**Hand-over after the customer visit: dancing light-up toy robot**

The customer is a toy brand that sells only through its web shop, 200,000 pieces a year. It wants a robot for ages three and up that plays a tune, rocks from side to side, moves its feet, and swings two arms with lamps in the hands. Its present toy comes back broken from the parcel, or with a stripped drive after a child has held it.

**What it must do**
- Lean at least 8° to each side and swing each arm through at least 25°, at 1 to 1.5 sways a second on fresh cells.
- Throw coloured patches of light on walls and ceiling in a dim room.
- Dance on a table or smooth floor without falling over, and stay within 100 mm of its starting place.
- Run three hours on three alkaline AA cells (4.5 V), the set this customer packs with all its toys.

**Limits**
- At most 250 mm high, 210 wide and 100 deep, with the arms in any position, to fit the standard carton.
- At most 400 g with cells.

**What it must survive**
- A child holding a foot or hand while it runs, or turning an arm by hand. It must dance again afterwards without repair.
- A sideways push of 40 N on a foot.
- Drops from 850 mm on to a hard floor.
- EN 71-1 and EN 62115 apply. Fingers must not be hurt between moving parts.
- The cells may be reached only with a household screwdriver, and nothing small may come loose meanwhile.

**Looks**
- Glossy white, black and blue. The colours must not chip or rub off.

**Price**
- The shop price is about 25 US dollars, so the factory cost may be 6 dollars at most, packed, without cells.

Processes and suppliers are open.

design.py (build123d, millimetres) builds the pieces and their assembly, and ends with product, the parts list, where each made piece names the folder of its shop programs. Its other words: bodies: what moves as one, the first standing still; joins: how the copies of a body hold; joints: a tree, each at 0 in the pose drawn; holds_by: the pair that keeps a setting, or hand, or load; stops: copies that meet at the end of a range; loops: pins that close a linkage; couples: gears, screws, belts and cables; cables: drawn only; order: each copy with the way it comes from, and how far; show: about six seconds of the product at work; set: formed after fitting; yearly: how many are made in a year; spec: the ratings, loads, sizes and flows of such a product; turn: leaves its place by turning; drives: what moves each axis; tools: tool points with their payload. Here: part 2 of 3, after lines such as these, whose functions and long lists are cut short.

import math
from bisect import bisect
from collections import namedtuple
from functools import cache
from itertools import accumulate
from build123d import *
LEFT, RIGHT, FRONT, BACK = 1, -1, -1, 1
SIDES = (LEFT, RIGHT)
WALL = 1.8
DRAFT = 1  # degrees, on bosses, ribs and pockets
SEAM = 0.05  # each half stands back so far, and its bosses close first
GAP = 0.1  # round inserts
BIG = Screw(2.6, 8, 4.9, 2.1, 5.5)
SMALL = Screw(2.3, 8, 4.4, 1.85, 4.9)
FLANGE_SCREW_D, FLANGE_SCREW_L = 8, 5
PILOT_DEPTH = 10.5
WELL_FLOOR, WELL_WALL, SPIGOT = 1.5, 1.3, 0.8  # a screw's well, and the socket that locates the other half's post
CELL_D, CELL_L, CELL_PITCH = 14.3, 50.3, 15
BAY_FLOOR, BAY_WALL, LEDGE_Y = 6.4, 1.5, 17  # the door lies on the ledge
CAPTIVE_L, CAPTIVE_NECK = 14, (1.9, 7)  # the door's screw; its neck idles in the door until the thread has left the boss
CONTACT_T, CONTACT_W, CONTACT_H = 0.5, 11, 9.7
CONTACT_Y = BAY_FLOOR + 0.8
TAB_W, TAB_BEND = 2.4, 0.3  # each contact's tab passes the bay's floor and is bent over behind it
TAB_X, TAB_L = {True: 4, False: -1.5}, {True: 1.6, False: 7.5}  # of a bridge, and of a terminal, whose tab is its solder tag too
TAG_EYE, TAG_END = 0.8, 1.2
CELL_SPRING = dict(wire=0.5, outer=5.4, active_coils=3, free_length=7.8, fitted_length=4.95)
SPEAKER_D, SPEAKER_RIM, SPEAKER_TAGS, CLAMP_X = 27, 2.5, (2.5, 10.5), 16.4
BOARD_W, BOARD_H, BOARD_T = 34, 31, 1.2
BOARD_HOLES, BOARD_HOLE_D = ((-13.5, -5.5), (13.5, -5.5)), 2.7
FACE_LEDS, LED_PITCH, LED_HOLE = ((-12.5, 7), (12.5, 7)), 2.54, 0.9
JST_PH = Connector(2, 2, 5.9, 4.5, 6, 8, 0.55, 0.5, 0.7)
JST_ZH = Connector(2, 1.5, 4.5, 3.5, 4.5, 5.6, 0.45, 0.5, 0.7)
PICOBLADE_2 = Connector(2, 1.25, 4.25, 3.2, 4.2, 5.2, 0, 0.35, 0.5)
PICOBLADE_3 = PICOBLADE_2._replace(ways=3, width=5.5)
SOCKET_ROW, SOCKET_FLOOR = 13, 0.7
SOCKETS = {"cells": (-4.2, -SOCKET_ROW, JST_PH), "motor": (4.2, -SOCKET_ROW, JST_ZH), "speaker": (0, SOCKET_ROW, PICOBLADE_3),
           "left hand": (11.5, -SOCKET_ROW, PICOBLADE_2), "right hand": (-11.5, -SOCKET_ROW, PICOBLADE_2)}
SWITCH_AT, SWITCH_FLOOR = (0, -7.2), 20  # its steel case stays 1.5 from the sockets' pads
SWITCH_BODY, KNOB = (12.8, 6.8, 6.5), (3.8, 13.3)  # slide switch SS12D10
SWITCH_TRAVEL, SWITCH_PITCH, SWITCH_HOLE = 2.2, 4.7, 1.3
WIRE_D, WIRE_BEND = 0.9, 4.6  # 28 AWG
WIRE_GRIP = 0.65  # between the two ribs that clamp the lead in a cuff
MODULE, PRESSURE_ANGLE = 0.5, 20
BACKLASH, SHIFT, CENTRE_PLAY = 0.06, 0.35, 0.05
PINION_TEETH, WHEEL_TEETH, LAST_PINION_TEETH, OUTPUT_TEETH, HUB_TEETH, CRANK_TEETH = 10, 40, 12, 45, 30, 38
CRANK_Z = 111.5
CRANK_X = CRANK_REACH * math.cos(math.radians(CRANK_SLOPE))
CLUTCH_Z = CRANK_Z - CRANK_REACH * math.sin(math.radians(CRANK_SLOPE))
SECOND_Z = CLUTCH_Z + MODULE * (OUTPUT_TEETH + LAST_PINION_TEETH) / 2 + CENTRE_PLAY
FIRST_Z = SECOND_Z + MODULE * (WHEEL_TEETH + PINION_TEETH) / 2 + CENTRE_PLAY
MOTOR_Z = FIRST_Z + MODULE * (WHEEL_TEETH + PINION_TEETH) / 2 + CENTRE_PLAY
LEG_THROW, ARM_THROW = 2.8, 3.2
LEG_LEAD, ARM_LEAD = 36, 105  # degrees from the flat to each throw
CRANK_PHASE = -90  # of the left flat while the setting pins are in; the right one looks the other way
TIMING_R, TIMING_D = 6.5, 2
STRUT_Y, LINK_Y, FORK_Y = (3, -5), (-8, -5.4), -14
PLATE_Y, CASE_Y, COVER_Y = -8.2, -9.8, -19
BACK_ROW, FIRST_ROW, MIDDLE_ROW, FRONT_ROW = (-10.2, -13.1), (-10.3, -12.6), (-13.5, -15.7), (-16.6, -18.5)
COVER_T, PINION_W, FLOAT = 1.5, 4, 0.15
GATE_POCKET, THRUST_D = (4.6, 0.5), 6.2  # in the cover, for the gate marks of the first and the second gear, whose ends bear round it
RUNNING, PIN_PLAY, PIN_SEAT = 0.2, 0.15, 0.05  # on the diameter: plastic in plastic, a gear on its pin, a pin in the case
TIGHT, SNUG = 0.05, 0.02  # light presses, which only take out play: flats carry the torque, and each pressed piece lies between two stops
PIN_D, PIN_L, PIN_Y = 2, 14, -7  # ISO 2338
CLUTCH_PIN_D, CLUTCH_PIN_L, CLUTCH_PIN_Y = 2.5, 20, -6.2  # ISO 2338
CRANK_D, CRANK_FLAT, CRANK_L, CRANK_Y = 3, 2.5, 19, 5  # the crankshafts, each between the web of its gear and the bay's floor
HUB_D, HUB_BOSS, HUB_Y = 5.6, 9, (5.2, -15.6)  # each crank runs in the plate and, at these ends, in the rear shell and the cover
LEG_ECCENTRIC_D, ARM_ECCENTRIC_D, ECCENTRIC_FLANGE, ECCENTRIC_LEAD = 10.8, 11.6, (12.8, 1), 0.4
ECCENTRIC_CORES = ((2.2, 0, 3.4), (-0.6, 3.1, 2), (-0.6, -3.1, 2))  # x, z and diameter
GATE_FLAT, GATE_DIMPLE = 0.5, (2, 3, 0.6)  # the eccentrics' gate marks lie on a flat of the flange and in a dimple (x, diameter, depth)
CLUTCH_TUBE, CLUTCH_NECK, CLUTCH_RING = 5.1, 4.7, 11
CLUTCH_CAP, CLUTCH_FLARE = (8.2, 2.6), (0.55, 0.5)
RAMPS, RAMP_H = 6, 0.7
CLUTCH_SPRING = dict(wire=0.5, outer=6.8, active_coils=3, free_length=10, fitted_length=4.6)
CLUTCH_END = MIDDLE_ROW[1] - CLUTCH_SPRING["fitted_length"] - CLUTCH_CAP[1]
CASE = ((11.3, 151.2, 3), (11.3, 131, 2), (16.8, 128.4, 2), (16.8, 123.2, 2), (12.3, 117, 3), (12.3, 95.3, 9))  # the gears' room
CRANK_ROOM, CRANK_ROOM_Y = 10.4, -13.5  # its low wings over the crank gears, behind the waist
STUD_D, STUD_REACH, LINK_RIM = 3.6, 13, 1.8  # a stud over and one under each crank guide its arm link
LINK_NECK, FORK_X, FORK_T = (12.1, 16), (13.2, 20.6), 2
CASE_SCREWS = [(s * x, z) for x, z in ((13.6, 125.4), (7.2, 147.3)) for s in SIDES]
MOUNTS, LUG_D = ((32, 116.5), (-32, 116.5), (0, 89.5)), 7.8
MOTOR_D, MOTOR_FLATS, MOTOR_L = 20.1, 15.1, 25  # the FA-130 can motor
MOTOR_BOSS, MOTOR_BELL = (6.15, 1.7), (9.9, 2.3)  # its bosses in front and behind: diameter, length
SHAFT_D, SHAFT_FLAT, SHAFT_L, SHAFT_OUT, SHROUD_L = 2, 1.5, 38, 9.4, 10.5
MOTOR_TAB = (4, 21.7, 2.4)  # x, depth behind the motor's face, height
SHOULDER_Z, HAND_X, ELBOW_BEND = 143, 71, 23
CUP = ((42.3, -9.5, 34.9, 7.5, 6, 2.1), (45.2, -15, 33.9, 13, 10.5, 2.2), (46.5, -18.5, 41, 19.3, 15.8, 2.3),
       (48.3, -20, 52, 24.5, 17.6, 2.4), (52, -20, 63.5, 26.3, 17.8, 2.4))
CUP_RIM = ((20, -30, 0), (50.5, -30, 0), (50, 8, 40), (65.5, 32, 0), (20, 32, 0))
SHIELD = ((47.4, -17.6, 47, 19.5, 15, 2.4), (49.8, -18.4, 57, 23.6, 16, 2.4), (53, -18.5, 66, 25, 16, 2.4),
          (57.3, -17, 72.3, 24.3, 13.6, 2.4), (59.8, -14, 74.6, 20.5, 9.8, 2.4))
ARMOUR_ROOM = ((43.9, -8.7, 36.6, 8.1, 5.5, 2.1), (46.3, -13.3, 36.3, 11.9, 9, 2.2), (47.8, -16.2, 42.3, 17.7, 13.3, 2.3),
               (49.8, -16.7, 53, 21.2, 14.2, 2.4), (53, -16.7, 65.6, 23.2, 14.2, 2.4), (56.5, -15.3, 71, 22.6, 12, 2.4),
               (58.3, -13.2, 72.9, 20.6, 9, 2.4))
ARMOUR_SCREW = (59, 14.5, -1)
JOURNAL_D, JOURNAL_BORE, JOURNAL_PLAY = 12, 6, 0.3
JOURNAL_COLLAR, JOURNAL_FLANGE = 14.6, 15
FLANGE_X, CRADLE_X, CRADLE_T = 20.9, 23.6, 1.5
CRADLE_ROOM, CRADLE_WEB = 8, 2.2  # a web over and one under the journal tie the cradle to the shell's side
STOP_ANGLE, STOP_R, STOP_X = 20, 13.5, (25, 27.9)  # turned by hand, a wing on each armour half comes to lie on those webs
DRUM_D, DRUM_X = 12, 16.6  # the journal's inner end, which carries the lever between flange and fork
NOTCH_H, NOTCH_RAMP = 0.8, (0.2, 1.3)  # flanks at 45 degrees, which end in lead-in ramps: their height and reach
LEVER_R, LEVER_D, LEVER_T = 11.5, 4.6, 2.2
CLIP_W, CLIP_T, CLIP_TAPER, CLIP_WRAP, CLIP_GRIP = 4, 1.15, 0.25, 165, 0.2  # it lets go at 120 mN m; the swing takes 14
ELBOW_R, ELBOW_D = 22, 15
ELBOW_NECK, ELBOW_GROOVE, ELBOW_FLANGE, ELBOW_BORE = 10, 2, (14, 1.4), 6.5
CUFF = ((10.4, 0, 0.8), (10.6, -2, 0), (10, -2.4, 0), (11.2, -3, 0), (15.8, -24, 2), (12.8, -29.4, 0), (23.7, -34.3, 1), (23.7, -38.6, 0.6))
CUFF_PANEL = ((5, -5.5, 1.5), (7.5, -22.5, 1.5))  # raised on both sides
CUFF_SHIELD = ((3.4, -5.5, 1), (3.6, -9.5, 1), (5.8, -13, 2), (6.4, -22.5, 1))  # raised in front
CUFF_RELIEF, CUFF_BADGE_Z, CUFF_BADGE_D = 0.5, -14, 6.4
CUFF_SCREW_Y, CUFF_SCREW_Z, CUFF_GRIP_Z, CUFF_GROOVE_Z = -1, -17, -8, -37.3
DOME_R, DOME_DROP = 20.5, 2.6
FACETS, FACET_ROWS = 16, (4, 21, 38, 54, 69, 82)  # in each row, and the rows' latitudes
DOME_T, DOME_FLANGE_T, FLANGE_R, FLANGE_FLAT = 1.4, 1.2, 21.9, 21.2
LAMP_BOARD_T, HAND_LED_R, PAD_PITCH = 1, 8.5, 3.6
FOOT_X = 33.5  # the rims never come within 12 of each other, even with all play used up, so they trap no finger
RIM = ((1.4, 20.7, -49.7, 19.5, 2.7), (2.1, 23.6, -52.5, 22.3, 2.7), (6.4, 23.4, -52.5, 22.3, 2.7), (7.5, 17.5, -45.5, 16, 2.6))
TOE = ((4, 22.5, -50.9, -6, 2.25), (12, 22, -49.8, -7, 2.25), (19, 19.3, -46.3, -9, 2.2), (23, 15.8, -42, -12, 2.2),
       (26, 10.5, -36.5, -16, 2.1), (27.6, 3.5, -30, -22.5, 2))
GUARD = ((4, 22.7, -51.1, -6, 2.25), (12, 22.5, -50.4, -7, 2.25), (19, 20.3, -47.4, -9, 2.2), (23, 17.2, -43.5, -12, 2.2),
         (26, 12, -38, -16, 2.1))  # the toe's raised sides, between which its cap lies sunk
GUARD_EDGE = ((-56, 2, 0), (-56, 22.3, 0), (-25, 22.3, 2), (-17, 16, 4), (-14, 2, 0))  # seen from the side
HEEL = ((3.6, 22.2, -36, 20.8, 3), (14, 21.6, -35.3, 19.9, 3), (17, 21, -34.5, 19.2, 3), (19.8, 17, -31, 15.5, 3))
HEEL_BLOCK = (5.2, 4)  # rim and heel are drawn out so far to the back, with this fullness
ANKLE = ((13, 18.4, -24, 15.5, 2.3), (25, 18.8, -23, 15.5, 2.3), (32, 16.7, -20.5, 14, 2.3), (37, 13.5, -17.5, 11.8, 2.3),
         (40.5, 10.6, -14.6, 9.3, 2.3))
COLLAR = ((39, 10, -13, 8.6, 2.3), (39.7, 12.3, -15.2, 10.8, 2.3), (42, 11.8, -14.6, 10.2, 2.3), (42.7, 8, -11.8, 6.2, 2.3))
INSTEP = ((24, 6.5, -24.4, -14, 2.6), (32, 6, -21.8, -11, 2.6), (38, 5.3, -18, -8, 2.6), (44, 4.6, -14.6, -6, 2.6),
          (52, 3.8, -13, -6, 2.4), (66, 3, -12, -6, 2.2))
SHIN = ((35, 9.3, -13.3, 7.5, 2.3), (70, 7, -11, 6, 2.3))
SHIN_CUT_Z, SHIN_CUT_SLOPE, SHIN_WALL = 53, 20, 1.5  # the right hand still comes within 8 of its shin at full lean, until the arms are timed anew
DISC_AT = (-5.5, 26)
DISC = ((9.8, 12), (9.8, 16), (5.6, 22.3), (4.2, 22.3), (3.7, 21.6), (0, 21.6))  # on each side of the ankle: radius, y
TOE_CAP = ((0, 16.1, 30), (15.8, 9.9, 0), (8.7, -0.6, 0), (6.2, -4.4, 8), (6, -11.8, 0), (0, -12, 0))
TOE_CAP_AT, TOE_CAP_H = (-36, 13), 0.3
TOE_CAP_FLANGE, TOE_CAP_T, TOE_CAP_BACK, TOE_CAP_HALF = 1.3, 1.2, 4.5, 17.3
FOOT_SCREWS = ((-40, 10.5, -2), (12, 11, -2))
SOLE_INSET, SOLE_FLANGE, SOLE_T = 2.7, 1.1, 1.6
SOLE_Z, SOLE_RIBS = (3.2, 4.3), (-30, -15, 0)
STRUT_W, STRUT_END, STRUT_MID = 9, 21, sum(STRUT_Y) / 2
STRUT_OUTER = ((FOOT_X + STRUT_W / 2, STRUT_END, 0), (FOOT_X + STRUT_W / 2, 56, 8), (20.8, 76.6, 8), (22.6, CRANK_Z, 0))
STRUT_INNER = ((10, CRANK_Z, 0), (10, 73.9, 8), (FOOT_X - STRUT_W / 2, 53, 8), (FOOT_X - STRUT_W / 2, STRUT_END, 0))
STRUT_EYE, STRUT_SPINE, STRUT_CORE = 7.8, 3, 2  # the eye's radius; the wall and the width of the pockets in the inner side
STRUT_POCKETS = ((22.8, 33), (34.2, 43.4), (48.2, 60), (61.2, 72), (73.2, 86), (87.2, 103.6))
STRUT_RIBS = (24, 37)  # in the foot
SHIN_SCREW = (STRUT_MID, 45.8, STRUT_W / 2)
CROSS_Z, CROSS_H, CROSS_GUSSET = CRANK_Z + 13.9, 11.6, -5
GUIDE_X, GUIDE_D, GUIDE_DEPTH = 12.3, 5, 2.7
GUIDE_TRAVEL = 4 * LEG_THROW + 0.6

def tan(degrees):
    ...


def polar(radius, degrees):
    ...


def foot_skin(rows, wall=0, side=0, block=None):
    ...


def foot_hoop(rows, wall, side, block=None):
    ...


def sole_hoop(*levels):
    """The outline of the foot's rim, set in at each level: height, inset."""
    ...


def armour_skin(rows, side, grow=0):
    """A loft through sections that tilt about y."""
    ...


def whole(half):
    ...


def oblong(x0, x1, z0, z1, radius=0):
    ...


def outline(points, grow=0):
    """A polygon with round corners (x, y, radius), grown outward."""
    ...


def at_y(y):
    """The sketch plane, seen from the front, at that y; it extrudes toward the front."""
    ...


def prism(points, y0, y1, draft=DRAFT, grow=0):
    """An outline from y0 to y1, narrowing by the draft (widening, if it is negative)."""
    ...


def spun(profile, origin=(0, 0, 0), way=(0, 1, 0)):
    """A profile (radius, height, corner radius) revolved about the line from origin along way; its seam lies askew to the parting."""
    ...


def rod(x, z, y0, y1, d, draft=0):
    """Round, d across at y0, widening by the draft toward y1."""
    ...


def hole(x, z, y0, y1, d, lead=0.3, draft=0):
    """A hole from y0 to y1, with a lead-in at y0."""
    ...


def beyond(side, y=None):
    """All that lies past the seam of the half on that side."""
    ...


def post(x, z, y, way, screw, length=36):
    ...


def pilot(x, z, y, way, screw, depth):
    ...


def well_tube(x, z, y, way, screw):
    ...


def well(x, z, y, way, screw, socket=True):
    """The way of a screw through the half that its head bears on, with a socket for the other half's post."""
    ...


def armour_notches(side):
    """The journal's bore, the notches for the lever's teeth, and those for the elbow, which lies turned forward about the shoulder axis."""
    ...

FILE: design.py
def journal():
    drum, flange, neck, collar = DRUM_D / 2, JOURNAL_FLANGE / 2, JOURNAL_D / 2, JOURNAL_COLLAR / 2
    near, far = CRADLE_X - CRADLE_T / 2 - 0.2, CRADLE_X + CRADLE_T / 2 + 0.35
    return spun(((0, DRUM_X - 0.2), (drum - 0.5, DRUM_X), (drum, DRUM_X + 0.5), (drum, FLANGE_X + GAP), (flange - 0.3, FLANGE_X + 0.2),
                 (flange, FLANGE_X + 0.5), (flange, near - 0.15), (neck, near), (neck, far), (collar, far + 0.1), (collar, 43), (0, 43)), way=(1, 0, 0))


def stop_wing(side):
    """Its flanks come to lie flat on the cradle's webs."""
    (near, far), (c, s), root = STOP_X, polar(1, STOP_ANGLE + DRAFT), 4.5
    high = lambda y: (CRADLE_ROOM - y * s) / c
    stations = ((2, high(root) + 0.06), (root, high(root)), (STOP_R, high(STOP_R)))
    return Solid.make_loft([at_y(side * y) * outline(oblong(near + y * tan(DRAFT) * 0.7, far - y * tan(DRAFT) * 0.7, -h, h)) for y, h in stations],
                           ruled=True)


@cache
def armour_solid(side):
    with BuildPart() as solid:
        add(armour_skin(CUP, side) & prism(CUP_RIM, -side, side * 24, 2))
        add(armour_skin(SHIELD, side))
        add(journal())
        add(stop_wing(side))
    return solid.part


@cache
def armour_half(side):
    x, z, y = ARMOUR_SCREW
    rib = HAND_X - ELBOW_R - ELBOW_GROOVE / 2
    with BuildPart() as room:
        add([armour_skin(ARMOUR_ROOM, side), beyond(side)])
        add([prism(oblong(rib - 0.7, rib + 0.7, -10, 10), side * 2 * SEAM, side * 24, -DRAFT),
             (post if side == FRONT else well_tube)(x, z, y, side, SMALL)], mode=Mode.SUBTRACT)
    with BuildPart() as half:
        add(armour_solid(side))
        add(room.part, mode=Mode.SUBTRACT)
        add([*armour_notches(side), pilot(x, z, y, side, SMALL, 10) if side == FRONT else well(x, z, y, side, SMALL)], mode=Mode.SUBTRACT)
    return half.part


def make_left_armour_front():
    return armour_half(FRONT)


def make_left_armour_back():
    return armour_half(BACK)


def make_right_armour_front():
    return mirror(armour_half(FRONT), Plane.YZ)


def make_right_armour_back():
    return mirror(armour_half(BACK), Plane.YZ)


def make_shoulder_lever():
    """A spring clip round the journal's drum, with a round nose for the arm link's fork.

    Its two teeth ride out of their notches when a hand turns the arm. The stops lie just past the swing, so the next stroke seats them again.
    """
    bore, apex = (DRUM_D + RUNNING) / 2, DRUM_D / 2 - NOTCH_H - CLIP_GRIP
    with BuildPart() as lever:
        with BuildSketch():
            with Locations((CLIP_TAPER, 0)):
                Circle(bore + CLIP_T)
            Rectangle(LEVER_R, LEVER_T, align=(Align.MIN, Align.CENTER))
            with Locations((LEVER_R, 0)):
                Circle(LEVER_D / 2)
                Circle(LEVER_D / 2 - 1.3, mode=Mode.SUBTRACT)
            Circle(bore, mode=Mode.SUBTRACT)
            add(Face(outline(((0, 0), polar(12, CLIP_WRAP), polar(12, -CLIP_WRAP)))), mode=Mode.SUBTRACT)
            add([Face(outline(((0, s * apex, 0.2), (s * 1.2, s * (apex + 1.2)), (-s * 1.2, s * (apex + 1.2))))) for s in SIDES])
        extrude(amount=CLIP_W)
    return lever.part


ELBOW_ENDS = (((ELBOW_R, 0, 0), (0, 0, -1)), ((0, 0, ELBOW_R), (-1, 0, 0)))


def elbow_bore(grow=0):
    """The wires' way: a quarter torus that narrows into both necks."""
    r, neck, far = ELBOW_D / 2 - WALL + grow, ELBOW_BORE / 2 + grow, ELBOW_GROOVE + ELBOW_FLANGE[1] + 1
    start = 11
    turn = Axis((0, 0, 0), (0, -1, 0))
    ring = lambda radius, angle: Wire.make_circle(radius, Plane((ELBOW_R, 0, 0)).rotated((0, 0, 37))).rotate(turn, angle)
    return [Solid.revolve(Face(ring(r, start)), 90 - 2 * start, turn),
            *(Solid.make_loft([ring(r, a), ring(neck, b)], ruled=True) for a, b in ((start, 0), (90 - start, 90))),
            *(spun(((0, 0), (neck, 0), (neck, far), (0, far)), *end) for end in ELBOW_ENDS)]


def make_elbow_half():
    """Half of the bent upper arm; both ends are alike, so two copies close it. The square necks key it in armour and cuff."""
    r, (flange, thick) = ELBOW_D / 2, ELBOW_FLANGE
    with BuildPart() as half:
        with BuildSketch(), Locations((ELBOW_R, 0)):
            Circle(r)
        revolve(axis=Axis((0, 0, 0), (0, -1, 0)), revolution_arc=90)
        add([prism(points, -1, r + 1, -DRAFT) for points in (oblong(10, 34, -3, 0), oblong(-3, 0, 10, 34))], mode=Mode.SUBTRACT)
        add([spun(((0, ELBOW_GROOVE - 0.15), (flange / 2, ELBOW_GROOVE + 0.1), (flange / 2, ELBOW_GROOVE + thick - 0.1),
                   (0, ELBOW_GROOVE + thick + 0.2)), *end) for end in ELBOW_ENDS])
        neck = oblong(ELBOW_R - ELBOW_NECK / 2, ELBOW_R + ELBOW_NECK / 2, -ELBOW_GROOVE - 0.5, 0.5)
        add([prism(points, 0, ELBOW_NECK / 2) for points in (neck, [(z, x, 0) for x, z, _ in neck])])
        add([*elbow_bore(), beyond(BACK, 0)], mode=Mode.SUBTRACT)
    return half.part


def cuff_room(grow=0):
    """The room in a cuff, with the groove for lamp board and dome flange."""
    top, low, high = -ELBOW_GROOVE + 0.3 + grow, CUFF_GROOVE_Z - grow, CUFF_GROOVE_Z + DOME_FLANGE_T + LAMP_BOARD_T + 0.05 + grow
    lip, groove = DOME_R + 0.3 + grow / 5, FLANGE_R + GAP + grow
    return spun(((0, top + 0.2), (8.4 + grow, top - 0.15), (9.4 + grow, -3.6), (14 + grow, -23.8), (10.6 + grow, -30.3 + grow), (20.3, high + 0.1),
                 (groove, high), (groove, low + 0.02), (lip, low - 0.05),
                 (lip, CUFF[-1][1] - 2), (0, CUFF[-1][1] - 2)), way=(0, 0, 1))


def cuff_neck(side):
    return prism(oblong(-ELBOW_NECK / 2, ELBOW_NECK / 2, -3, 2), -side, side * (ELBOW_NECK / 2 + 0.08), grow=0.1)


def cuff_half(side):
    (r0, z0, _), (r1, z1, _) = CUFF[3:5]
    raised = spun(((0, z0), (r0 + CUFF_RELIEF, z0), (r1 + CUFF_RELIEF, z1), (0, z1)), way=(0, 0, 1))
    roof = ((0, CUFF_PANEL[0][1] + 0.5, 0), *CUFF_PANEL, (0, CUFF_PANEL[1][1] - 0.5, 0))
    with BuildPart() as relief:
        add(prism(whole(roof), -20, 20, 0).rotate(Axis.Z, 90))
        if side == FRONT:
            badge = CUFF_BADGE_D / 2
            add(prism(whole(CUFF_SHIELD), -8, -20))
            add([spun(((badge - 0.5, 0), (badge + 0.5, 0), (badge + 0.6, 13), (badge - 0.6, 13)), (0, -7, CUFF_BADGE_Z), (0, -1, 0)),
                 prism(oblong(-0.6, 0.6, CUFF_BADGE_Z + badge, -4), -7, -20, -DRAFT)], mode=Mode.SUBTRACT)
        add(raised, mode=Mode.INTERSECT)
    with BuildPart() as room:
        add([cuff_room(), beyond(side)])
        add((post if side == FRONT else well_tube)(0, CUFF_SCREW_Z, CUFF_SCREW_Y, side, SMALL), mode=Mode.SUBTRACT)
        add(prism(oblong(-12, 12, -45, -33), side * (FLANGE_FLAT + GAP), side * 30, 0), mode=Mode.SUBTRACT)  # the flat that keys the dome
        add(prism(oblong(-5, 5, CUFF_GRIP_Z - 0.5, CUFF_GRIP_Z + 0.5), side * WIRE_GRIP / 2, side * 16, -DRAFT), mode=Mode.SUBTRACT)
    with BuildPart() as half:
        add(spun(((0, 0.22), *CUFF, (0, CUFF[-1][1] - 1)), way=(0, 0, 1)))
        add(relief.part)
        add(room.part, mode=Mode.SUBTRACT)
        screw = (0, CUFF_SCREW_Z, CUFF_SCREW_Y, side, SMALL)
        add([cuff_neck(side), pilot(*screw, PILOT_DEPTH) if side == FRONT else well(*screw)], mode=Mode.SUBTRACT)
    return half.part


def make_cuff_front():
    return cuff_half(FRONT)


def make_cuff_back():
    return cuff_half(BACK)


def keyed_disc():
    """The outline that dome flange and lamp board share: two flats key it in the cuff."""
    with BuildSketch(mode=Mode.PRIVATE) as disc:
        Circle(FLANGE_R)
        Rectangle(3 * FLANGE_R, 2 * FLANGE_FLAT, mode=Mode.INTERSECT)
    return disc.sketch


def make_dome():
    """Staggered rows of flat facets outside, smooth inside: each facet throws its own patch of light."""
    inner = DOME_R - DOME_T
    with BuildPart() as dome:
        Cone(DOME_R - 0.2, DOME_R + 0.2, DOME_R + 5, align=(Align.CENTER, Align.CENTER, Align.MAX))
        for row, latitude in enumerate(FACET_ROWS):
            for k in range(FACETS):
                level, down = polar(1, latitude)
                out = Vector(*polar(level, (k + row / 2) * 360 / FACETS), -down)
                split(bisect_by=Plane(out * (DOME_R - 0.1) - (0, 0, DOME_DROP), z_dir=-out))
        extrude(keyed_disc(), DOME_FLANGE_T)
        with BuildSketch(Plane.XZ):
            with BuildLine():
                edge = polar(inner, -3)
                rim = (edge[0], edge[1] - DOME_DROP)
                Polyline((0, -DOME_DROP - inner), (0, 2), (inner + 0.2, 2), rim)
                TangentArc((0, -DOME_DROP - inner), rim, tangent=(1, 0))
            make_face()
        revolve(mode=Mode.SUBTRACT)
    return dome.part


HAND_LEDS = [polar(HAND_LED_R, a) for a in (90, 210, 330)]


def make_lamp_board():
    with BuildPart() as board:
        with BuildSketch():
            add(keyed_disc())
            with Locations([(x + s * LED_PITCH / 2, y) for x, y in HAND_LEDS for s in SIDES]):
                Circle(LED_HOLE / 2, mode=Mode.SUBTRACT)
            with GridLocations(PAD_PITCH, 0, 2, 1):  # for the lead's two wires
                Circle(0.3, mode=Mode.SUBTRACT)
        extrude(amount=LAMP_BOARD_T)
    return board.part


# ---------------------------------------------------------------- legs

CAP_PLACE = Plane((TOE_CAP_AT[0], 0, TOE_CAP_AT[1]), (0, -1, 0), (1, 0, 1)).location  # the cap leaves its mould forward and upward
SOLE_ROOM = ((-3, SOLE_INSET - GAP), (SOLE_Z[0] - 0.15, SOLE_INSET - GAP), (SOLE_Z[0] - 0.02, SOLE_INSET - SOLE_FLANGE - GAP),
             (SOLE_Z[1] + 0.02, SOLE_INSET - SOLE_FLANGE - GAP), (SOLE_Z[1] + 0.7, 7))


def toe_cap_prism(y, grow=0):
    """The cap's outline from y outward; it has its size at the skin."""
    return prism(whole(TOE_CAP), y, -25, grow=grow + (y + 8) * tan(DRAFT))


def toe_window():
    return toe_cap_prism(3, GAP).moved(CAP_PLACE)


def shin_cut():
    """The wedge that slopes the top of the shin, high on the outer side."""
    rise = 12 * tan(SHIN_CUT_SLOPE)
    wedge = ((-12, SHIN_CUT_Z + rise), (11, SHIN_CUT_Z - rise * 11 / 12), (11, 76), (-12, 75))
    return Solid.extrude(Plane.YZ.offset(-17) * Face(outline(wedge)), (28, 0, 0))


def ankle_disc(side, wall=0):
    profile = DISC if not wall else ((DISC[0][0] - wall, DISC[0][1]), (DISC[1][0] - wall - 0.1, DISC[1][1] - wall / 3),
                                     (DISC[2][0] - wall / 2, DISC[-1][1] - wall), (0, DISC[-1][1] - wall))
    return spun(((0, DISC[0][1]), *profile), (DISC_AT[0], 0, DISC_AT[1]), (0, side, 0))


@cache
def foot_solid(side):
    with BuildPart() as solid:
        for shape in (foot_skin(TOE), foot_hoop(RIM, 0, side, HEEL_BLOCK), foot_skin(HEEL, 0, side, HEEL_BLOCK), foot_skin(ANKLE),
                      foot_hoop(COLLAR, 0, side), foot_hoop(SHIN, 0, 0), foot_skin(INSTEP)):
            add(shape)
        add([ankle_disc(s) for s in SIDES])
        add(foot_skin(GUARD) & prism(GUARD_EDGE, -side, side * 25))
    return solid.part


@cache
def foot_room(side, share=1):
    """The room in a foot; a share of a half gives the middle of its walls."""
    with BuildPart() as room:
        for shape in (foot_skin(TOE, WALL * share), foot_skin(HEEL, WALL * share, side, HEEL_BLOCK), foot_skin(ANKLE, WALL * share, side),
                      foot_hoop(SHIN, SHIN_WALL * share, 0)):
            add(shape)
        add([ankle_disc(s, WALL * share) for s in SIDES])
    return room.part


@cache
def foot_half(side):
    """The inner (+y) or outer half of the left foot."""
    inner = side > 0
    with BuildPart() as room:
        add(foot_room(side))
        add([sole_hoop(*SOLE_ROOM), beyond(side)])
        add([(well_tube if inner else post)(x, z, y, side, SMALL) for x, z, y in FOOT_SCREWS], mode=Mode.SUBTRACT)
        for z in STRUT_RIBS:  # ribs that embrace the strut
            add(prism(oblong(STRUT_Y[1] - 2.2, STRUT_Y[0] + 2.2, z - 0.6, z + 0.6), side * 1, side * 24, -DRAFT)
                - prism(oblong(*STRUT_Y, z - 2, z + 2), side * STRUT_W / 2, 0, -4, 0.05), mode=Mode.SUBTRACT)
        if inner:
            add(rod(*SHIN_SCREW, 12, SMALL.head + 0.3 + 2 * WELL_WALL, DRAFT), mode=Mode.SUBTRACT)
    with BuildPart() as half:
        add(foot_solid(side))
        add(room.part, mode=Mode.SUBTRACT)
        add([shin_cut(), toe_window() - [rod(*FOOT_SCREWS[0][:2], -30, 30, 9)]], mode=Mode.SUBTRACT)
        if inner:
            add([*(well(x, z, y, side, SMALL) for x, z, y in FOOT_SCREWS), well(*SHIN_SCREW, side, SMALL, socket=False)], mode=Mode.SUBTRACT)
        else:
            add([pilot(x, z, y, side, SMALL, PILOT_DEPTH) for x, z, y in FOOT_SCREWS], mode=Mode.SUBTRACT)
    return half.part


def make_left_foot_inner():
    return foot_half(1)


def make_left_foot_outer():
    return foot_half(-1)


def make_right_foot_inner():
    return mirror(foot_half(1), Plane.XZ)


def make_right_foot_outer():
    return mirror(foot_half(-1), Plane.XZ)


def toe(wall):
    """The toe's skin, as the cap lies."""
    return foot_skin(TOE, wall).moved(CAP_PLACE.inverse())


def make_toe_cap():
    """Its flange lies under the skin of both foot halves, and a prop stands on the toe screw's boss."""
    x, z, _ = FOOT_SCREWS[0]
    boss, under = (CAP_PLACE.inverse() * Pos(x, 0, z)).position, WALL + GAP
    with BuildPart() as room:
        add(toe(1.3) & toe_cap_prism(6, -1.2))
        add(toe(under + TOE_CAP_T))
        add(rod(0, boss.Z, boss.Y - SMALL.head / 2 - 0.3 - WELL_WALL, -25, 2.4, DRAFT), mode=Mode.SUBTRACT)
    with BuildPart() as cap:
        add(toe(-TOE_CAP_H) & toe_cap_prism(TOE_CAP_BACK))
        add(toe(under) & toe_cap_prism(TOE_CAP_BACK, TOE_CAP_FLANGE) & prism(oblong(-TOE_CAP_HALF, TOE_CAP_HALF, -20, 20), TOE_CAP_BACK + 1, -25))
        add(room.part, mode=Mode.SUBTRACT)
    return cap.part


def make_sole():
    """A shallow tray whose flange lies in the groove of the foot's rim."""
    with BuildPart() as sole:
        add(sole_hoop((0, SOLE_INSET + 0.6), (0.5, SOLE_INSET + 0.1), (SOLE_Z[0], SOLE_INSET), (SOLE_Z[0] + 0.02, SOLE_INSET - SOLE_FLANGE),
                      (SOLE_Z[1], SOLE_INSET - SOLE_FLANGE)))
        add(sole_hoop((SOLE_T, SOLE_INSET + 1.6), (SOLE_Z[1] + 1, SOLE_INSET + 1.4)), mode=Mode.SUBTRACT)
        with BuildSketch(Plane.XY.offset(SOLE_T)), Locations([(x, 0) for x in SOLE_RIBS]):
            Rectangle(1.1, 33)
        extrude(amount=2, taper=1)
    return sole.part


def strut_core(z0, z1, end=0):
    """A pocket in the strut's inner side, from its spine out to that x."""
    start = FOOT_X + STRUT_W / 2
    floor = (*((x - STRUT_SPINE, z, r) for x, z, r in STRUT_OUTER), (end - 1, CRANK_Z, 0), (end - 1, STRUT_END, 0))
    blade = prism(oblong(STRUT_MID - STRUT_CORE / 2, STRUT_MID + STRUT_CORE / 2, z0, z1), -start, -end, -0.6).rotate(Axis.Z, 90)
    return blade & prism(floor, *STRUT_Y, 0)


def strut_pilot():
    """The pilot hole of the shin's screw, which comes from the inner side."""
    y, z, inset = SHIN_SCREW
    return Pos(FOOT_X - inset, y, z) * Rot(Z=-90) * pilot(0, 0, 0, BACK, SMALL, STRUT_W - 1.6)


def strut(side):
    """From the eccentric's eye down into the foot, with a cross arm over the eye: the left one in front, the right one behind."""
    face, outside, eye = STRUT_MID - side * GAP, STRUT_Y[side == LEFT], LEG_ECCENTRIC_D + RUNNING
    tip, low, top = -GUIDE_X - (GUIDE_TRAVEL + CROSS_H) / 2, CROSS_Z - CROSS_H / 2, CROSS_Z + CROSS_H / 2
    cross_arm = ((tip, top, 5.7), (tip, low, 5.7), (CROSS_GUSSET, low, 4), (CRANK_X - 5.5, CRANK_Z - 5, 0), (CRANK_X + 7, CRANK_Z + 1, 0),
                 (GUIDE_X + 5, top, 5))
    r, length = GUIDE_D / 2, GUIDE_DEPTH
    with BuildPart() as part:
        for y in STRUT_Y:
            add([prism(STRUT_OUTER + STRUT_INNER, face, y), rod(CRANK_X, CRANK_Z, face, y, 2 * STRUT_EYE, -DRAFT)])
        add(prism(cross_arm, face, outside))
        add(spun(((0, 0), (r, 0), (r, length - 0.3), (r - 0.3, length), (0, length)), (GUIDE_X, face, CROSS_Z), (0, side, 0)))
        with BuildSketch(at_y(face)), Locations((-GUIDE_X, CROSS_Z)):
            SlotCenterToCenter(GUIDE_TRAVEL, GUIDE_D + RUNNING)
        extrude(amount=side * GUIDE_DEPTH, mode=Mode.SUBTRACT)
        add(rod(GUIDE_X, CROSS_Z, face + side * 0.8, outside - side * 0.1, 2, DRAFT), mode=Mode.SUBTRACT)
        add([rod(CRANK_X, CRANK_Z, face, y + math.copysign(0.1, y - face), eye, 0.6) for y in STRUT_Y], mode=Mode.SUBTRACT)
        add(hole(CRANK_X, CRANK_Z, STRUT_Y[0], STRUT_Y[0] - ECCENTRIC_FLANGE[1] - GAP, ECCENTRIC_FLANGE[0] + 0.3, 0.2), mode=Mode.SUBTRACT)
        add([strut_pilot(), *(strut_core(*span) for span in STRUT_POCKETS)], mode=Mode.SUBTRACT)
    return part.part


def make_left_strut():
    return strut(LEFT)


def make_right_strut():
    return mirror(strut(RIGHT), Plane.YZ)


# ---------------------------------------------------------------- gearbox

def teeth(count, shift=0):
    """An involute spur gear with one tooth on +x; a pinion's tips are cut back to keep a land."""
    pitch = MODULE * count / 2
    base, root, tip = pitch * math.cos(math.radians(PRESSURE_ANGLE)), pitch - MODULE * (1.25 - shift), pitch + MODULE * (1 + shift - 0.15 * (shift > 0))
    involute = lambda r: math.degrees(math.tan(a := math.acos(min(base / r, 1))) - a)
    half = lambda r: math.degrees((MODULE * (math.pi / 2 + 2 * shift * tan(PRESSURE_ANGLE)) - BACKLASH / 2) / (2 * pitch)) + involute(pitch) - involute(r)
    start, edges = max(base, root), []
    for k in range(count):
        at = lambda r, way, k=k: polar(r, 360 * k / count + way * half(r))
        for way in (-1, 1):
            edges.append(Edge.make_three_point_arc(at(start, way), at((start + tip) / 2, way), at(tip, way)))
            if root < start:
                edges.append(Edge.make_line(at(root, way), at(start, way)))
        edges.append(Edge.make_three_point_arc(at(tip, -1), at(tip, 0), at(tip, 1)))
        edges.append(Edge.make_three_point_arc(at(root, 1), polar(root - 0.03, 360 * (k + 0.5) / count), at(root, -1, k + 1)))
    return Face(Wire(edges))


def toothed(count, shift, y0, y1):
    return Solid.extrude(at_y(y0) * teeth(count, shift), (0, y1 - y0, 0))


def d_hole(y0, y1, turn=0):
    """A bore from y0 to y1, tight on the crankshaft, with a lead-in at y0 and its flat so many degrees from +x."""
    way, flat = math.copysign(1, y1 - y0), CRANK_FLAT - (CRANK_D + TIGHT) / 2
    key = ((flat + 0.6, y0 - way * 0.3), (flat, y0 + way * 0.3), (flat, y1 + way), (CRANK_D, y1 + way), (CRANK_D, y0 - way * 0.3))
    return (hole(0, 0, y0, y1, CRANK_D - TIGHT, 0.25) - Solid.extrude(Plane.XY.offset(-3) * Face(outline(key)), (0, 0, 6))).rotate(Axis.Y, -turn)


def make_pinion():
    """Its bore has the flat of the motor's shaft; its hub ends near the cover, which keeps it in mesh."""
    flat = prism(oblong(-2, 2, SHAFT_FLAT - SHAFT_D / 2 - TIGHT / 2, 2), BACK_ROW[0] + 1, COVER_Y - 1, 0)
    with BuildPart() as gear:
        add([toothed(PINION_TEETH, SHIFT, BACK_ROW[0], BACK_ROW[0] - PINION_W), rod(0, 0, COVER_Y + 0.8, BACK_ROW[0] - PINION_W, 3.8, DRAFT)])
        add(hole(0, 0, BACK_ROW[0], COVER_Y, SHAFT_D - TIGHT, 0.2) - flat, mode=Mode.SUBTRACT)
    return gear.part


def make_first_gear():
    with BuildPart() as gear:
        add([toothed(WHEEL_TEETH, -SHIFT, *FIRST_ROW), toothed(PINION_TEETH, SHIFT, FIRST_ROW[1], COVER_Y + FLOAT),
             rod(0, 0, CASE_Y - FLOAT, FIRST_ROW[0], 4.4)])
        add(hole(0, 0, CASE_Y - FLOAT, COVER_Y, PIN_D + PIN_PLAY, 0.2), mode=Mode.SUBTRACT)
    return gear.part


def make_second_gear():
    with BuildPart() as gear:
        add([toothed(WHEEL_TEETH, -SHIFT, *FRONT_ROW), toothed(LAST_PINION_TEETH, SHIFT, BACK_ROW[1], FRONT_ROW[0])])
        add([rod(0, 0, CASE_Y - FLOAT, BACK_ROW[1], 3.9, DRAFT), rod(0, 0, FRONT_ROW[1], COVER_Y + FLOAT, THRUST_D)])
        add(hole(0, 0, CASE_Y - FLOAT, COVER_Y, PIN_D + PIN_PLAY, 0.1), mode=Mode.SUBTRACT)
    return gear.part


def ramps(grow=0):
    """The clutch's teeth: radial ridges with flanks at 45 degrees."""
    y, h = BACK_ROW[1], RAMP_H + grow
    ridge = ((-h - 0.35, y + 0.2), (h + 0.35, y + 0.2), (0.15, y - h), (-0.15, y - h))
    one = Solid.extrude(Plane.XY.offset(CLUTCH_TUBE / 2 + 0.6 - 4 * grow) * Face(outline(ridge)),
                        (0, 0, (CLUTCH_RING - CLUTCH_TUBE) / 2 - 1 + 8 * grow))
    return [one.rotate(Axis.Y, 360 * k / RAMPS) for k in range(RAMPS)]


def make_output_gear():
    with BuildPart() as gear:
        add([toothed(OUTPUT_TEETH, -SHIFT, *MIDDLE_ROW), rod(0, 0, BACK_ROW[1], MIDDLE_ROW[0], CLUTCH_RING + 1)])
        add([*ramps(0.02), hole(0, 0, BACK_ROW[1], COVER_Y, CLUTCH_TUBE + RUNNING, 0.1)], mode=Mode.SUBTRACT)
    return gear.part


def make_clutch_hub(staked=True):
    """The end of its tube is flared hot into the cap, with the spring squeezed between cap and output gear."""
    length, (wider, deep) = BACK_ROW[1] - CLUTCH_END, CLUTCH_FLARE
    r, neck, seat = CLUTCH_TUBE / 2, CLUTCH_NECK / 2, length - CLUTCH_CAP[1]
    end = ((neck, length - deep), (neck + wider, length)) if staked else ((neck, length + 0.1), (neck - 0.12, length + 0.22))
    with BuildPart() as hub:
        add([toothed(HUB_TEETH, 0, *BACK_ROW), rod(0, 0, CASE_Y - FLOAT, BACK_ROW[0], CLUTCH_TUBE), *ramps()])
        add(spun(((0, 0), (r + 0.05, 0), (r - 0.03, seat), (neck, seat), *end, (0, end[-1][1])), (0, BACK_ROW[1], 0), (0, -1, 0)))
        add(hole(0, 0, CASE_Y - FLOAT, MIDDLE_ROW[1], CLUTCH_PIN_D + PIN_PLAY), mode=Mode.SUBTRACT)
        add(rod(0, 0, MIDDLE_ROW[1], CLUTCH_END - 1, CLUTCH_PIN_D + PIN_PLAY, 0.8), mode=Mode.SUBTRACT)
    return hub.part


def make_clutch_cap():
    (d, thick), (wider, deep), bore = CLUTCH_CAP, CLUTCH_FLARE, (CLUTCH_NECK + SNUG) / 2
    with BuildPart() as cap:
        add(spun(((bore + 0.05, 0), (d / 2, 0), (d / 2 - thick * tan(DRAFT), thick), (bore + wider, thick), (bore, thick - deep), (bore, 0.05)),
                 (0, CLUTCH_END + thick, 0), (0, -1, 0)))
    return cap.part


def make_crank_gear():
    """The bore's flat and the hole for the setting pin both look toward +x."""
    r, shoulder, back, front = HUB_D / 2, HUB_D / 2 + 1.2, CASE_Y - FLOAT, CRANK_ROOM_Y + FLOAT
    with BuildPart() as gear:
        add(toothed(CRANK_TEETH, 0, *BACK_ROW))
        add(spun(((0, LINK_Y[0]), (r - 0.2, LINK_Y[0]), (r, LINK_Y[0] - 0.2), (r, back), (shoulder, back), (shoulder, front), (r, front),
                  (r, HUB_Y[1] + 0.3), (r - 0.3, HUB_Y[1]), (0, HUB_Y[1]))))
        add([d_hole(LINK_Y[0], CRANK_Y - CRANK_L), hole(TIMING_R, 0, BACK_ROW[0], BACK_ROW[1] - 1, TIMING_D)], mode=Mode.SUBTRACT)
    return gear.part


def make_crankshaft():
    with BuildPart() as shaft:
        with BuildSketch():
            Circle(CRANK_D / 2)
            with Locations((CRANK_FLAT, 0)):
                Rectangle(CRANK_D, CRANK_D, mode=Mode.SUBTRACT)
        extrude(amount=CRANK_L)
    return shaft.part


def make_leg_eccentric():
    """Its throw points along +x. The flange keeps the strut on, and the spigot behind it runs in the rear shell."""
    (flange, thick), front, back = ECCENTRIC_FLANGE, STRUT_Y[1] - FLOAT, STRUT_Y[0]
    r, hub, taper = LEG_ECCENTRIC_D / 2, HUB_D / 2, (back - thick - front) * tan(0.6) / 2
    tip = LEG_THROW + flange / 2
    with BuildPart() as eccentric:
        add(spun(((0, front), (r - 0.35, front), (r - taper, front + 0.3), (r + taper, back - thick), (flange / 2, back - thick), (flange / 2, back),
                  (0, back)), (LEG_THROW, 0, 0)))
        add(spun(((0, back), (hub, back), (hub, HUB_Y[0] - 0.3), (hub - 0.3, HUB_Y[0]), (0, HUB_Y[0]))))
        add(d_hole(front, HUB_Y[0] + 1, -LEG_LEAD), mode=Mode.SUBTRACT)
        add(prism(oblong(tip - GATE_FLAT, tip + 1, -r, r), front, HUB_Y[0], 0), mode=Mode.SUBTRACT)
        add([rod(LEG_THROW + x, z, back - 1.5, front - 0.1, d, DRAFT) for x, z, d in ECCENTRIC_CORES], mode=Mode.SUBTRACT)
    return eccentric.part


def make_arm_eccentric():
    """Its throw points along +x. Its dimple shows on the left crank; the right copy goes on the other way up, and runs a twelfth of a turn later."""
    half, (x, d, deep) = (STRUT_Y[1] - FLOAT - LINK_Y[0]) / 2, GATE_DIMPLE
    with BuildPart() as eccentric:
        with BuildSketch(at_y(half)), Locations((ARM_THROW, 0)):
            Circle(ARM_ECCENTRIC_D / 2)
        extrude(amount=2 * half)
        chamfer(eccentric.edges().filter_by(GeomType.CIRCLE), ECCENTRIC_LEAD)
        add([d_hole(y, 0, -ARM_LEAD) for y in (-half, half)], mode=Mode.SUBTRACT)
        add(rod(ARM_THROW + x, 0, half - deep, half + 1, d), mode=Mode.SUBTRACT)
    return eccentric.part

def make_left_arm_link():
    """A Scotch yoke between plate and strut, guided by two studs. Its fork reaches forward past the gearbox to the shoulder's lever."""
    high, wide = (ARM_ECCENTRIC_D + RUNNING) / 2, ARM_ECCENTRIC_D / 2 + ARM_THROW + 0.2
    w, h, stem, travel = wide + LINK_RIM, high + LINK_RIM, (STUD_D + RUNNING) / 2 + LINK_RIM, 2 * ARM_THROW + 0.4
    (inner, outer), end = (x - CRANK_X for x in LINK_NECK), STUD_REACH + travel / 2 + stem
    (spine, tip), throat, lip = FORK_X, LINK_NECK[1], (LEVER_D + GAP) / 2
    top = SHOULDER_Z - CRANK_Z + lip + FORK_T
    jaw = ((spine, lip + FORK_T, 0), (tip, lip + FORK_T, 0.8), (tip, lip, 0.4), (throat, lip, 0))
    with BuildPart() as link:
        with BuildSketch(at_y(LINK_Y[1])), Locations((CRANK_X, CRANK_Z)):
            add(Face(outline(((-stem, -end, 3.6), (stem, -end, 3.6), (stem, -h, 2), (w, -h, 4), (w, h, 4), (stem, h, 2), (stem, end - 1.5, 3),
                              (outer, end + 3, 3), (outer, top, 0), (inner, top, 1), (inner, h, 2), (-w, h, 4), (-w, -h, 4), (-stem, -h, 2)))))
            RectangleRounded(2 * wide, 2 * high, 3, mode=Mode.SUBTRACT)
            with GridLocations(0, 2 * STUD_REACH, 1, 2):
                SlotCenterToCenter(travel, STUD_D + RUNNING, rotation=90, mode=Mode.SUBTRACT)
        extrude(amount=LINK_Y[1] - LINK_Y[0])
        with Locations((0, 0, SHOULDER_Z)):
            add(prism((*jaw, *((x, -z, r) for x, z, r in jaw[::-1])), LINK_Y[0], FORK_Y))
    return link.part


def make_right_arm_link():
    return mirror(make_left_arm_link(), Plane.YZ)


def can(grow=0):
    """The section of the FA-130 can."""
    with BuildSketch(mode=Mode.PRIVATE) as section:
        Circle(MOTOR_D / 2 + grow)
        Rectangle(2 * MOTOR_D, MOTOR_FLATS + 2 * grow, mode=Mode.INTERSECT)
    return section.face()


def can_loft(*levels):
    return Solid.make_loft([Pos(Z=MOTOR_Z) * (at_y(PLATE_Y + y) * can(grow).outer_wire()) for y, grow in levels], ruled=True)


def crank_room(grow=0):
    r = CRANK_ROOM + grow
    return oblong(-CRANK_X - r, CRANK_X + r, CRANK_Z - r, CRANK_Z + r, r - 0.1)


def make_gearbox_plate():
    """Carries the gears' pins on one side and the motor and the arm links' studs on the other. Two sockets locate it on the rear shell's posts."""
    stud, stud_end = STUD_D / 2, LINK_Y[1] - GAP
    setting = [(s * CRANK_X + x, CRANK_Z + z) for s in SIDES for x, z in [polar(TIMING_R, s * CRANK_PHASE)]]
    with BuildPart() as plate:
        with BuildSketch(at_y(PLATE_Y)):
            add([Face(outline(whole(CASE), COVER_T)), Face(outline(crank_room(COVER_T)))])
            with Locations((0, MOTOR_Z)):
                add(can(1.9))
            SlotCenterPoint((0, MOUNTS[0][1]), MOUNTS[0], LUG_D)
            SlotCenterPoint((0, MOUNTS[2][1] + 6), MOUNTS[2], LUG_D)
            with Locations((0, CRANK_Z)):
                RectangleRounded(2 * CRANK_X + 8, 2 * STUD_REACH + 6.5, 2)
        extrude(amount=PLATE_Y - CASE_Y)
        with BuildSketch(at_y(PLATE_Y)), Locations(MOUNTS[:2]):
            Circle(LUG_D / 2)
        extrude(amount=-SPIGOT)
        add([hole(x, z, PLATE_Y + SPIGOT, PLATE_Y, BIG.boss + GAP, 0.2) for x, z in MOUNTS[:2]], mode=Mode.SUBTRACT)
        add(can_loft((0, 1.5), (SHROUD_L, 1.35)) - can_loft((-1, -TIGHT / 2), (2.5, -TIGHT / 2), (SHROUD_L - 0.4, 0.08), (SHROUD_L + 0.01, 0.4)))
        add([spun(((0, PLATE_Y), (stud, PLATE_Y), (stud, stud_end - 0.3), (stud - 0.3, stud_end), (0, stud_end)), (s * CRANK_X, 0, CRANK_Z + up * STUD_REACH))
             for s in SIDES for up in (-1, 1)])
        add([rod(0, z, PIN_Y + 1.2, PLATE_Y, 4.6, DRAFT) for z in (FIRST_Z, SECOND_Z)] + [rod(0, CLUTCH_Z, CLUTCH_PIN_Y + 1, PLATE_Y, 5.2, DRAFT)])
        add([rod(x, z, COVER_Y, CASE_Y, SMALL.boss, DRAFT) for x, z in CASE_SCREWS])
        add([pilot(x, z, COVER_Y, BACK, SMALL, 9) for x, z in CASE_SCREWS], mode=Mode.SUBTRACT)
        add([hole(0, z, CASE_Y, PIN_Y, PIN_D + PIN_SEAT) for z in (FIRST_Z, SECOND_Z)] + [hole(0, CLUTCH_Z, CASE_Y, CLUTCH_PIN_Y, CLUTCH_PIN_D + PIN_SEAT)],
            mode=Mode.SUBTRACT)
        add([hole(s * CRANK_X, CRANK_Z, CASE_Y, 0, HUB_D + RUNNING, 0.2) for s in SIDES] + [hole(0, MOTOR_Z, PLATE_Y, CASE_Y - 1, MOTOR_BOSS[0] + GAP)],
            mode=Mode.SUBTRACT)
        add([hole(x, z, CASE_Y, 0, BIG.d + 0.3, 0.1) for x, z in MOUNTS], mode=Mode.SUBTRACT)
        add([hole(x, z, PLATE_Y, CASE_Y - 1, TIMING_D) for x, z in setting], mode=Mode.SUBTRACT)
    return plate.part


def cover_body(grow):
    """The gears' room, grown by a wall: low over the crank gears, and raised over the clutch."""
    rim, wing, bevel = CASE_Y + (grow < COVER_T), CRANK_ROOM_Y - grow, 0.2 + 0.9 * grow
    with BuildPart() as body:
        add(prism(whole(CASE), rim, COVER_Y - grow, grow=grow))
        add(Solid.make_loft([at_y(y) * outline(crank_room(grow), -inset) for y, inset in ((rim, 0), (wing + bevel, 0.07), (wing, bevel))], ruled=True))
        add(rod(0, CLUTCH_Z, CLUTCH_END - 0.2 - grow, COVER_Y + 0.5, CLUTCH_CAP[0] + 1 + 2 * grow, 1))
    return body.part


def make_gearbox_cover():
    outside, pin_end, clutch_end = COVER_Y - COVER_T, PIN_Y - PIN_L - 0.2, CLUTCH_PIN_Y - CLUTCH_PIN_L - 0.2
    (pocket, deep), cap_end = GATE_POCKET, CLUTCH_END - 0.2
    floor = COVER_Y - deep
    with BuildPart() as cover:
        add(cover_body(COVER_T))
        add([rod(0, z, pin_end - 1.2, outside + 0.5, 4.6, 1) for z in (FIRST_Z, SECOND_Z)] + [rod(0, CLUTCH_Z, clutch_end - 1.2, CLUTCH_END - 1, 5.2, 1)])
        add([rod(s * CRANK_X, CRANK_Z, HUB_Y[1], CRANK_ROOM_Y - 0.5, HUB_BOSS, 1) for s in SIDES])
        add(cover_body(0), mode=Mode.SUBTRACT)
        add([rod(0, z, floor, COVER_Y + GAP, pocket, DRAFT) for z in (FIRST_Z, SECOND_Z)], mode=Mode.SUBTRACT)
        add(rod(0, CLUTCH_Z, cap_end, cap_end - deep, CLUTCH_CAP[0] + 1, -1) - rod(0, CLUTCH_Z, cap_end, cap_end - deep, CLUTCH_TUBE, 1),
            mode=Mode.SUBTRACT)  # a groove for the gate mark of the clutch cap
        add([hole(0, z, floor, pin_end, PIN_D + PIN_SEAT) for z in (FIRST_Z, SECOND_Z)]
            + [hole(0, CLUTCH_Z, cap_end, clutch_end, CLUTCH_PIN_D + GAP)], mode=Mode.SUBTRACT)
        add([hole(s * CRANK_X, CRANK_Z, CRANK_ROOM_Y, HUB_Y[1] - 0.01, HUB_D + RUNNING, 0.2) for s in SIDES], mode=Mode.SUBTRACT)
        add([hole(x, z, COVER_Y, outside - 1, SMALL.d + 0.3, 0.1) for x, z in CASE_SCREWS], mode=Mode.SUBTRACT)
    return cover.part


# ---------------------------------------------------------------- contacts, springs and boards

TAB_STRAIGHT = CONTACT_Y - BAY_FLOOR + BAY_WALL + GAP - TAB_BEND
TAB_FLAT = {bridge: TAB_STRAIGHT + (TAB_BEND + CONTACT_T / 2) * math.pi / 2 + leg for bridge, leg in TAB_L.items()}
TAG_FLAT_AT = (TAB_X[False], TAG_END - TAB_FLAT[False])
TAG_AT = (TAB_X[False], -TAB_STRAIGHT - TAB_BEND, TAG_END - TAB_BEND - TAB_L[False])  # the solder eye, on the tag's back


def contact_outline(bridge, tab):
    w, near, far = (CONTACT_W + CELL_PITCH * bridge) / 2, TAB_X[bridge] - TAB_W / 2, TAB_X[bridge] + TAB_W / 2
    return ((w, 0, 0.6), (w, CONTACT_H, 1), (-w, CONTACT_H, 1), (-w, 0, 0.6), (near, 0, 0.4), (near, -tab, 0), (far, -tab, 0), (far, 0, 0.4))


def contact(bridge, bent):
    """A plate with one tab. A bridge's is bent in under the floor; a terminal's is bent out, so that its solder eye stands clear of the plastic."""
    way = 1 if bridge else -1
    with BuildPart() as plate:
        with BuildSketch():
            add(Face(outline(contact_outline(bridge, TAB_STRAIGHT if bent else TAB_FLAT[bridge]))))
        extrude(amount=CONTACT_T)
        if bent:
            bend = Axis((0, -TAB_STRAIGHT, CONTACT_T / 2 + way * (CONTACT_T / 2 + TAB_BEND)), (-way, 0, 0))
            end = Face.make_rect(TAB_W, CONTACT_T, at_y(-TAB_STRAIGHT)).moved(Pos(TAB_X[bridge], 0, CONTACT_T / 2))
            revolve(end, bend, 90)
            extrude(end.rotate(bend, 90), TAB_L[bridge], dir=(0, 0, way))
        if not bridge:
            with Locations(Pos(TAG_AT) * Rot(X=90) if bent else Pos(*TAG_FLAT_AT)):
                Cylinder(TAG_EYE / 2, 4 * CONTACT_T, mode=Mode.SUBTRACT)
    return plate.part


def make_contact_bridge(bent=True):
    return contact(True, bent)


def make_contact_terminal(bent=True):
    return contact(False, bent)


def coil(wire, outer, fitted_length, **_):
    with BuildPart() as spring:
        with BuildSketch():
            Circle(outer / 2)
            Circle(outer / 2 - wire, mode=Mode.SUBTRACT)
        extrude(amount=fitted_length)
    return spring.part


def make_cell_spring():
    return coil(**CELL_SPRING)


def make_clutch_spring():
    return coil(**CLUTCH_SPRING)


def make_main_board():
    with BuildPart() as board:
        with BuildSketch():
            RectangleRounded(BOARD_W, BOARD_H, 1.5)
            with Locations(BOARD_HOLES):
                Circle(BOARD_HOLE_D / 2, mode=Mode.SUBTRACT)
            with Locations([(x + s * LED_PITCH / 2, y) for x, y in FACE_LEDS for s in SIDES]):
                Circle(LED_HOLE / 2, mode=Mode.SUBTRACT)
            with Locations(SWITCH_AT), GridLocations(SWITCH_PITCH, 0, 3, 1):
                Circle(SWITCH_HOLE / 2, mode=Mode.SUBTRACT)
            for x, y, kind in SOCKETS.values():
                with Locations((x, y)), GridLocations(kind.pitch, 0, kind.ways, 1):
                    Circle(kind.hole / 2, mode=Mode.SUBTRACT)
        extrude(amount=BOARD_T)
    return board.part


# ---------------------------------------------------------------- bought parts

def turned(*profile):
    """A profile (radius, height) revolved about z."""
    with BuildPart() as part:
        with BuildSketch(Plane.XZ):
            add(Face(outline(profile)))
        revolve()
    return part.part


def tapping_screw(d, length, head_d, flange_d=0, neck=None):
    r, rim, high = d / 2, head_d / 2, 0.83 * d
    shank = ((r, -neck[1]), (neck[0] / 2, -neck[1]), (neck[0] / 2, 0)) if neck else ((r, 0),)
    seat = ((flange_d / 2, 0), (flange_d / 2, 0.5), (rim, 0.5)) if flange_d else ((rim, 0),)
    with BuildPart() as screw:
        add(turned((0, -length), (0.25, -length), (r, 0.8 * d - length), *shank, *seat, (rim, 0.48 * d), (rim - 0.2, 0.7 * d), (0.67 * rim, high),
                   (0, high)))
        with BuildSketch(Plane.XY.offset(high)):
            Rectangle(d, 0.5)
            Rectangle(0.5, d)
        extrude(amount=-d / 2, mode=Mode.SUBTRACT)
    return screw.part


def make_shell_screw():
    return tapping_screw(*BIG[:3])


def make_small_screw():
    return tapping_screw(*SMALL[:3])


def make_flange_screw():
    return tapping_screw(SMALL.d, FLANGE_SCREW_L, SMALL.head, FLANGE_SCREW_D)


def make_door_screw():
    return tapping_screw(BIG.d, CAPTIVE_L, BIG.head, neck=CAPTIVE_NECK)


def dowel(d, length):
    return turned((0, 0), (0.4 * d, 0), (d / 2, d / 10), (d / 2, length - d / 10), (0.4 * d, length), (0, length))


def make_gear_pin():
    return dowel(PIN_D, PIN_L)


def make_clutch_pin():
    return dowel(CLUTCH_PIN_D, CLUTCH_PIN_L)


def make_cell():
    r, shoulder = CELL_D / 2, CELL_L - 1.2
    return turned((0, 0), (r - 0.4, 0), (r, 0.5), (r, shoulder - 0.5), (r - 0.4, shoulder), (2.55, shoulder), (2.55, CELL_L), (0, CELL_L))


def make_motor_can():
    (x, depth, high), (boss, boss_l), (bell, bell_l) = MOTOR_TAB, MOTOR_BOSS, MOTOR_BELL
    with BuildPart() as motor:
        extrude(can(), -MOTOR_L)
        add([turned((0, -MOTOR_L - bell_l), (bell / 2, -MOTOR_L - bell_l), (bell / 2, -MOTOR_L), (0, -MOTOR_L)),
             turned((0, 0), (boss / 2, 0), (boss / 2, boss_l), (0, boss_l))])
        with Locations([(s * x, (MOTOR_FLATS + high) / 2, -depth) for s in SIDES]):
            Box(1.8, high, 0.3)
        Cylinder(SHAFT_D / 2 + 0.02, 2 * SHAFT_L, mode=Mode.SUBTRACT)
    return motor.part


def make_motor_rotor():
    r = SHAFT_D / 2
    with BuildPart() as rotor:
        add(turned((0, SHAFT_OUT - SHAFT_L), (r, SHAFT_OUT - SHAFT_L), (r, SHAFT_OUT - 0.2), (r - 0.2, SHAFT_OUT), (0, SHAFT_OUT)))
        with Locations((0, SHAFT_FLAT - r, PLATE_Y - BACK_ROW[0])):
            Box(SHAFT_D, SHAFT_D, SHAFT_OUT, align=(Align.CENTER, Align.MIN, Align.MIN), mode=Mode.SUBTRACT)
    return rotor.part


def make_speaker():
    """The cone looks toward -z."""
    r = SPEAKER_D / 2
    with BuildPart() as speaker:
        add(turned((0, -1.6), (4, -0.9), (r - 1.5, -2), (r - 1.5, -SPEAKER_RIM), (r, -SPEAKER_RIM), (r, 0), (8, 0), (6.5, 1), (6.5, 2.7), (0, 2.7)))
        with Locations([(s * SPEAKER_TAGS[0], SPEAKER_TAGS[1], 0.2) for s in SIDES]):
            Box(2.4, 2.4, 0.4)
    return speaker.part


def leads(pitch, count, d, length):
    return [Solid.make_cylinder(d / 2, length + 0.2, Plane(((k - (count - 1) / 2) * pitch, 0, -length))) for k in range(count)]


def make_lamp():
    """A 5 mm LED with its leads clipped."""
    with BuildPart() as lamp:
        add(turned((0, 0), (2.9, 0), (2.9, 1), (2.5, 1), (2.5, 8.6, 2.4), (0, 8.6)))
        add(leads(LED_PITCH, 2, 0.6, 2.2))
    return lamp.part


def make_switch_body():
    w, d, h = SWITCH_BODY
    with BuildPart() as body:
        Box(w, d, h, align=(Align.CENTER, Align.CENTER, Align.MIN))
        with Locations((0, 0, h)):
            Box(KNOB[0] + SWITCH_TRAVEL, KNOB[0] + GAP, 2 * h - 2, mode=Mode.SUBTRACT)
        add(leads(SWITCH_PITCH, 3, 1.1, 2.4))
    return body.part


def make_switch_knob():
    with BuildPart() as knob:
        with BuildSketch(Plane.XY.offset(1.05)):
            Rectangle(KNOB[0], KNOB[0])
        extrude(amount=KNOB[1] - 1.05)
        chamfer(knob.faces().sort_by(Axis.Z)[-1].edges(), 0.3)
    return knob.part


def plug_section(kind, grow=0):
    """Two cut corners key the plug."""
    w, d = kind.width / 2 - 0.5, kind.depth / 2 - 0.5
    return Pos(0, kind.offset, SOCKET_FLOOR) * Face(outline(((-w, -d), (w, -d), (w, d - 0.6), (w - 0.6, d), (0.6 - w, d), (-w, d - 0.6)), grow))


def socket(kind):
    with BuildPart() as header:
        with Locations((0, kind.offset)):
            Box(kind.width, kind.depth, kind.height, align=(Align.CENTER, Align.CENTER, Align.MIN))
        extrude(plug_section(kind), kind.height, dir=(0, 0, 1), mode=Mode.SUBTRACT)
        add(leads(kind.pitch, kind.ways, kind.pin, 2.3))
    return header.part


def plug(kind):
    with BuildPart() as housing:
        extrude(plug_section(kind, SNUG / 2), kind.height - SOCKET_FLOOR, dir=(0, 0, 1))
        with BuildSketch(Plane.XY.offset(kind.height)), Locations((0, kind.offset)):
            Rectangle(kind.width, kind.depth)
        extrude(amount=kind.mated - kind.height)
        with BuildSketch(), GridLocations(kind.pitch, 0, kind.ways, 1):  # the cavities of the crimped contacts
            Rectangle(WIRE_D, WIRE_D + 0.1)
        extrude(amount=kind.mated, mode=Mode.SUBTRACT)
    return housing.part


def make_supply_socket():
    return socket(JST_PH)


def make_supply_plug():
    return plug(JST_PH)


def make_motor_socket():
    return socket(JST_ZH)


def make_motor_plug():
    return plug(JST_ZH)


def make_speaker_socket():
    return socket(PICOBLADE_3)


def make_speaker_plug():
    return plug(PICOBLADE_3)


def make_hand_socket():
    return socket(PICOBLADE_2)


def make_hand_plug():
    return plug(PICOBLADE_2)



def turn(x, z, degrees, y=0):
    """At x, z and turned anticlockwise as seen from the front."""
    return Pos(x, y, z) * Rot(0, -degrees, 0)


def facing(x, y, z, way):
    """At that point, with the piece's z toward the front or the back and its y upward."""
    return Plane((x, y, z), (-way, 0, 0), (0, way, 0)).location


def meshing(phase, count, mate, toward):
    """How far a gear is turned that lies in that direction from one of the given phase."""
    return toward + 180 + 180 / mate - (phase - toward) * count / mate


HIP = Vector(CRANK_X, 0) + polar(LEG_THROW, CRANK_PHASE + LEG_LEAD)  # the left eye from the middle of the cranks; the right one lies opposite
BODY = turn(0, CRANK_Z, -math.degrees(math.atan2(HIP.Y, HIP.X))) * Pos(Z=-CRANK_Z)
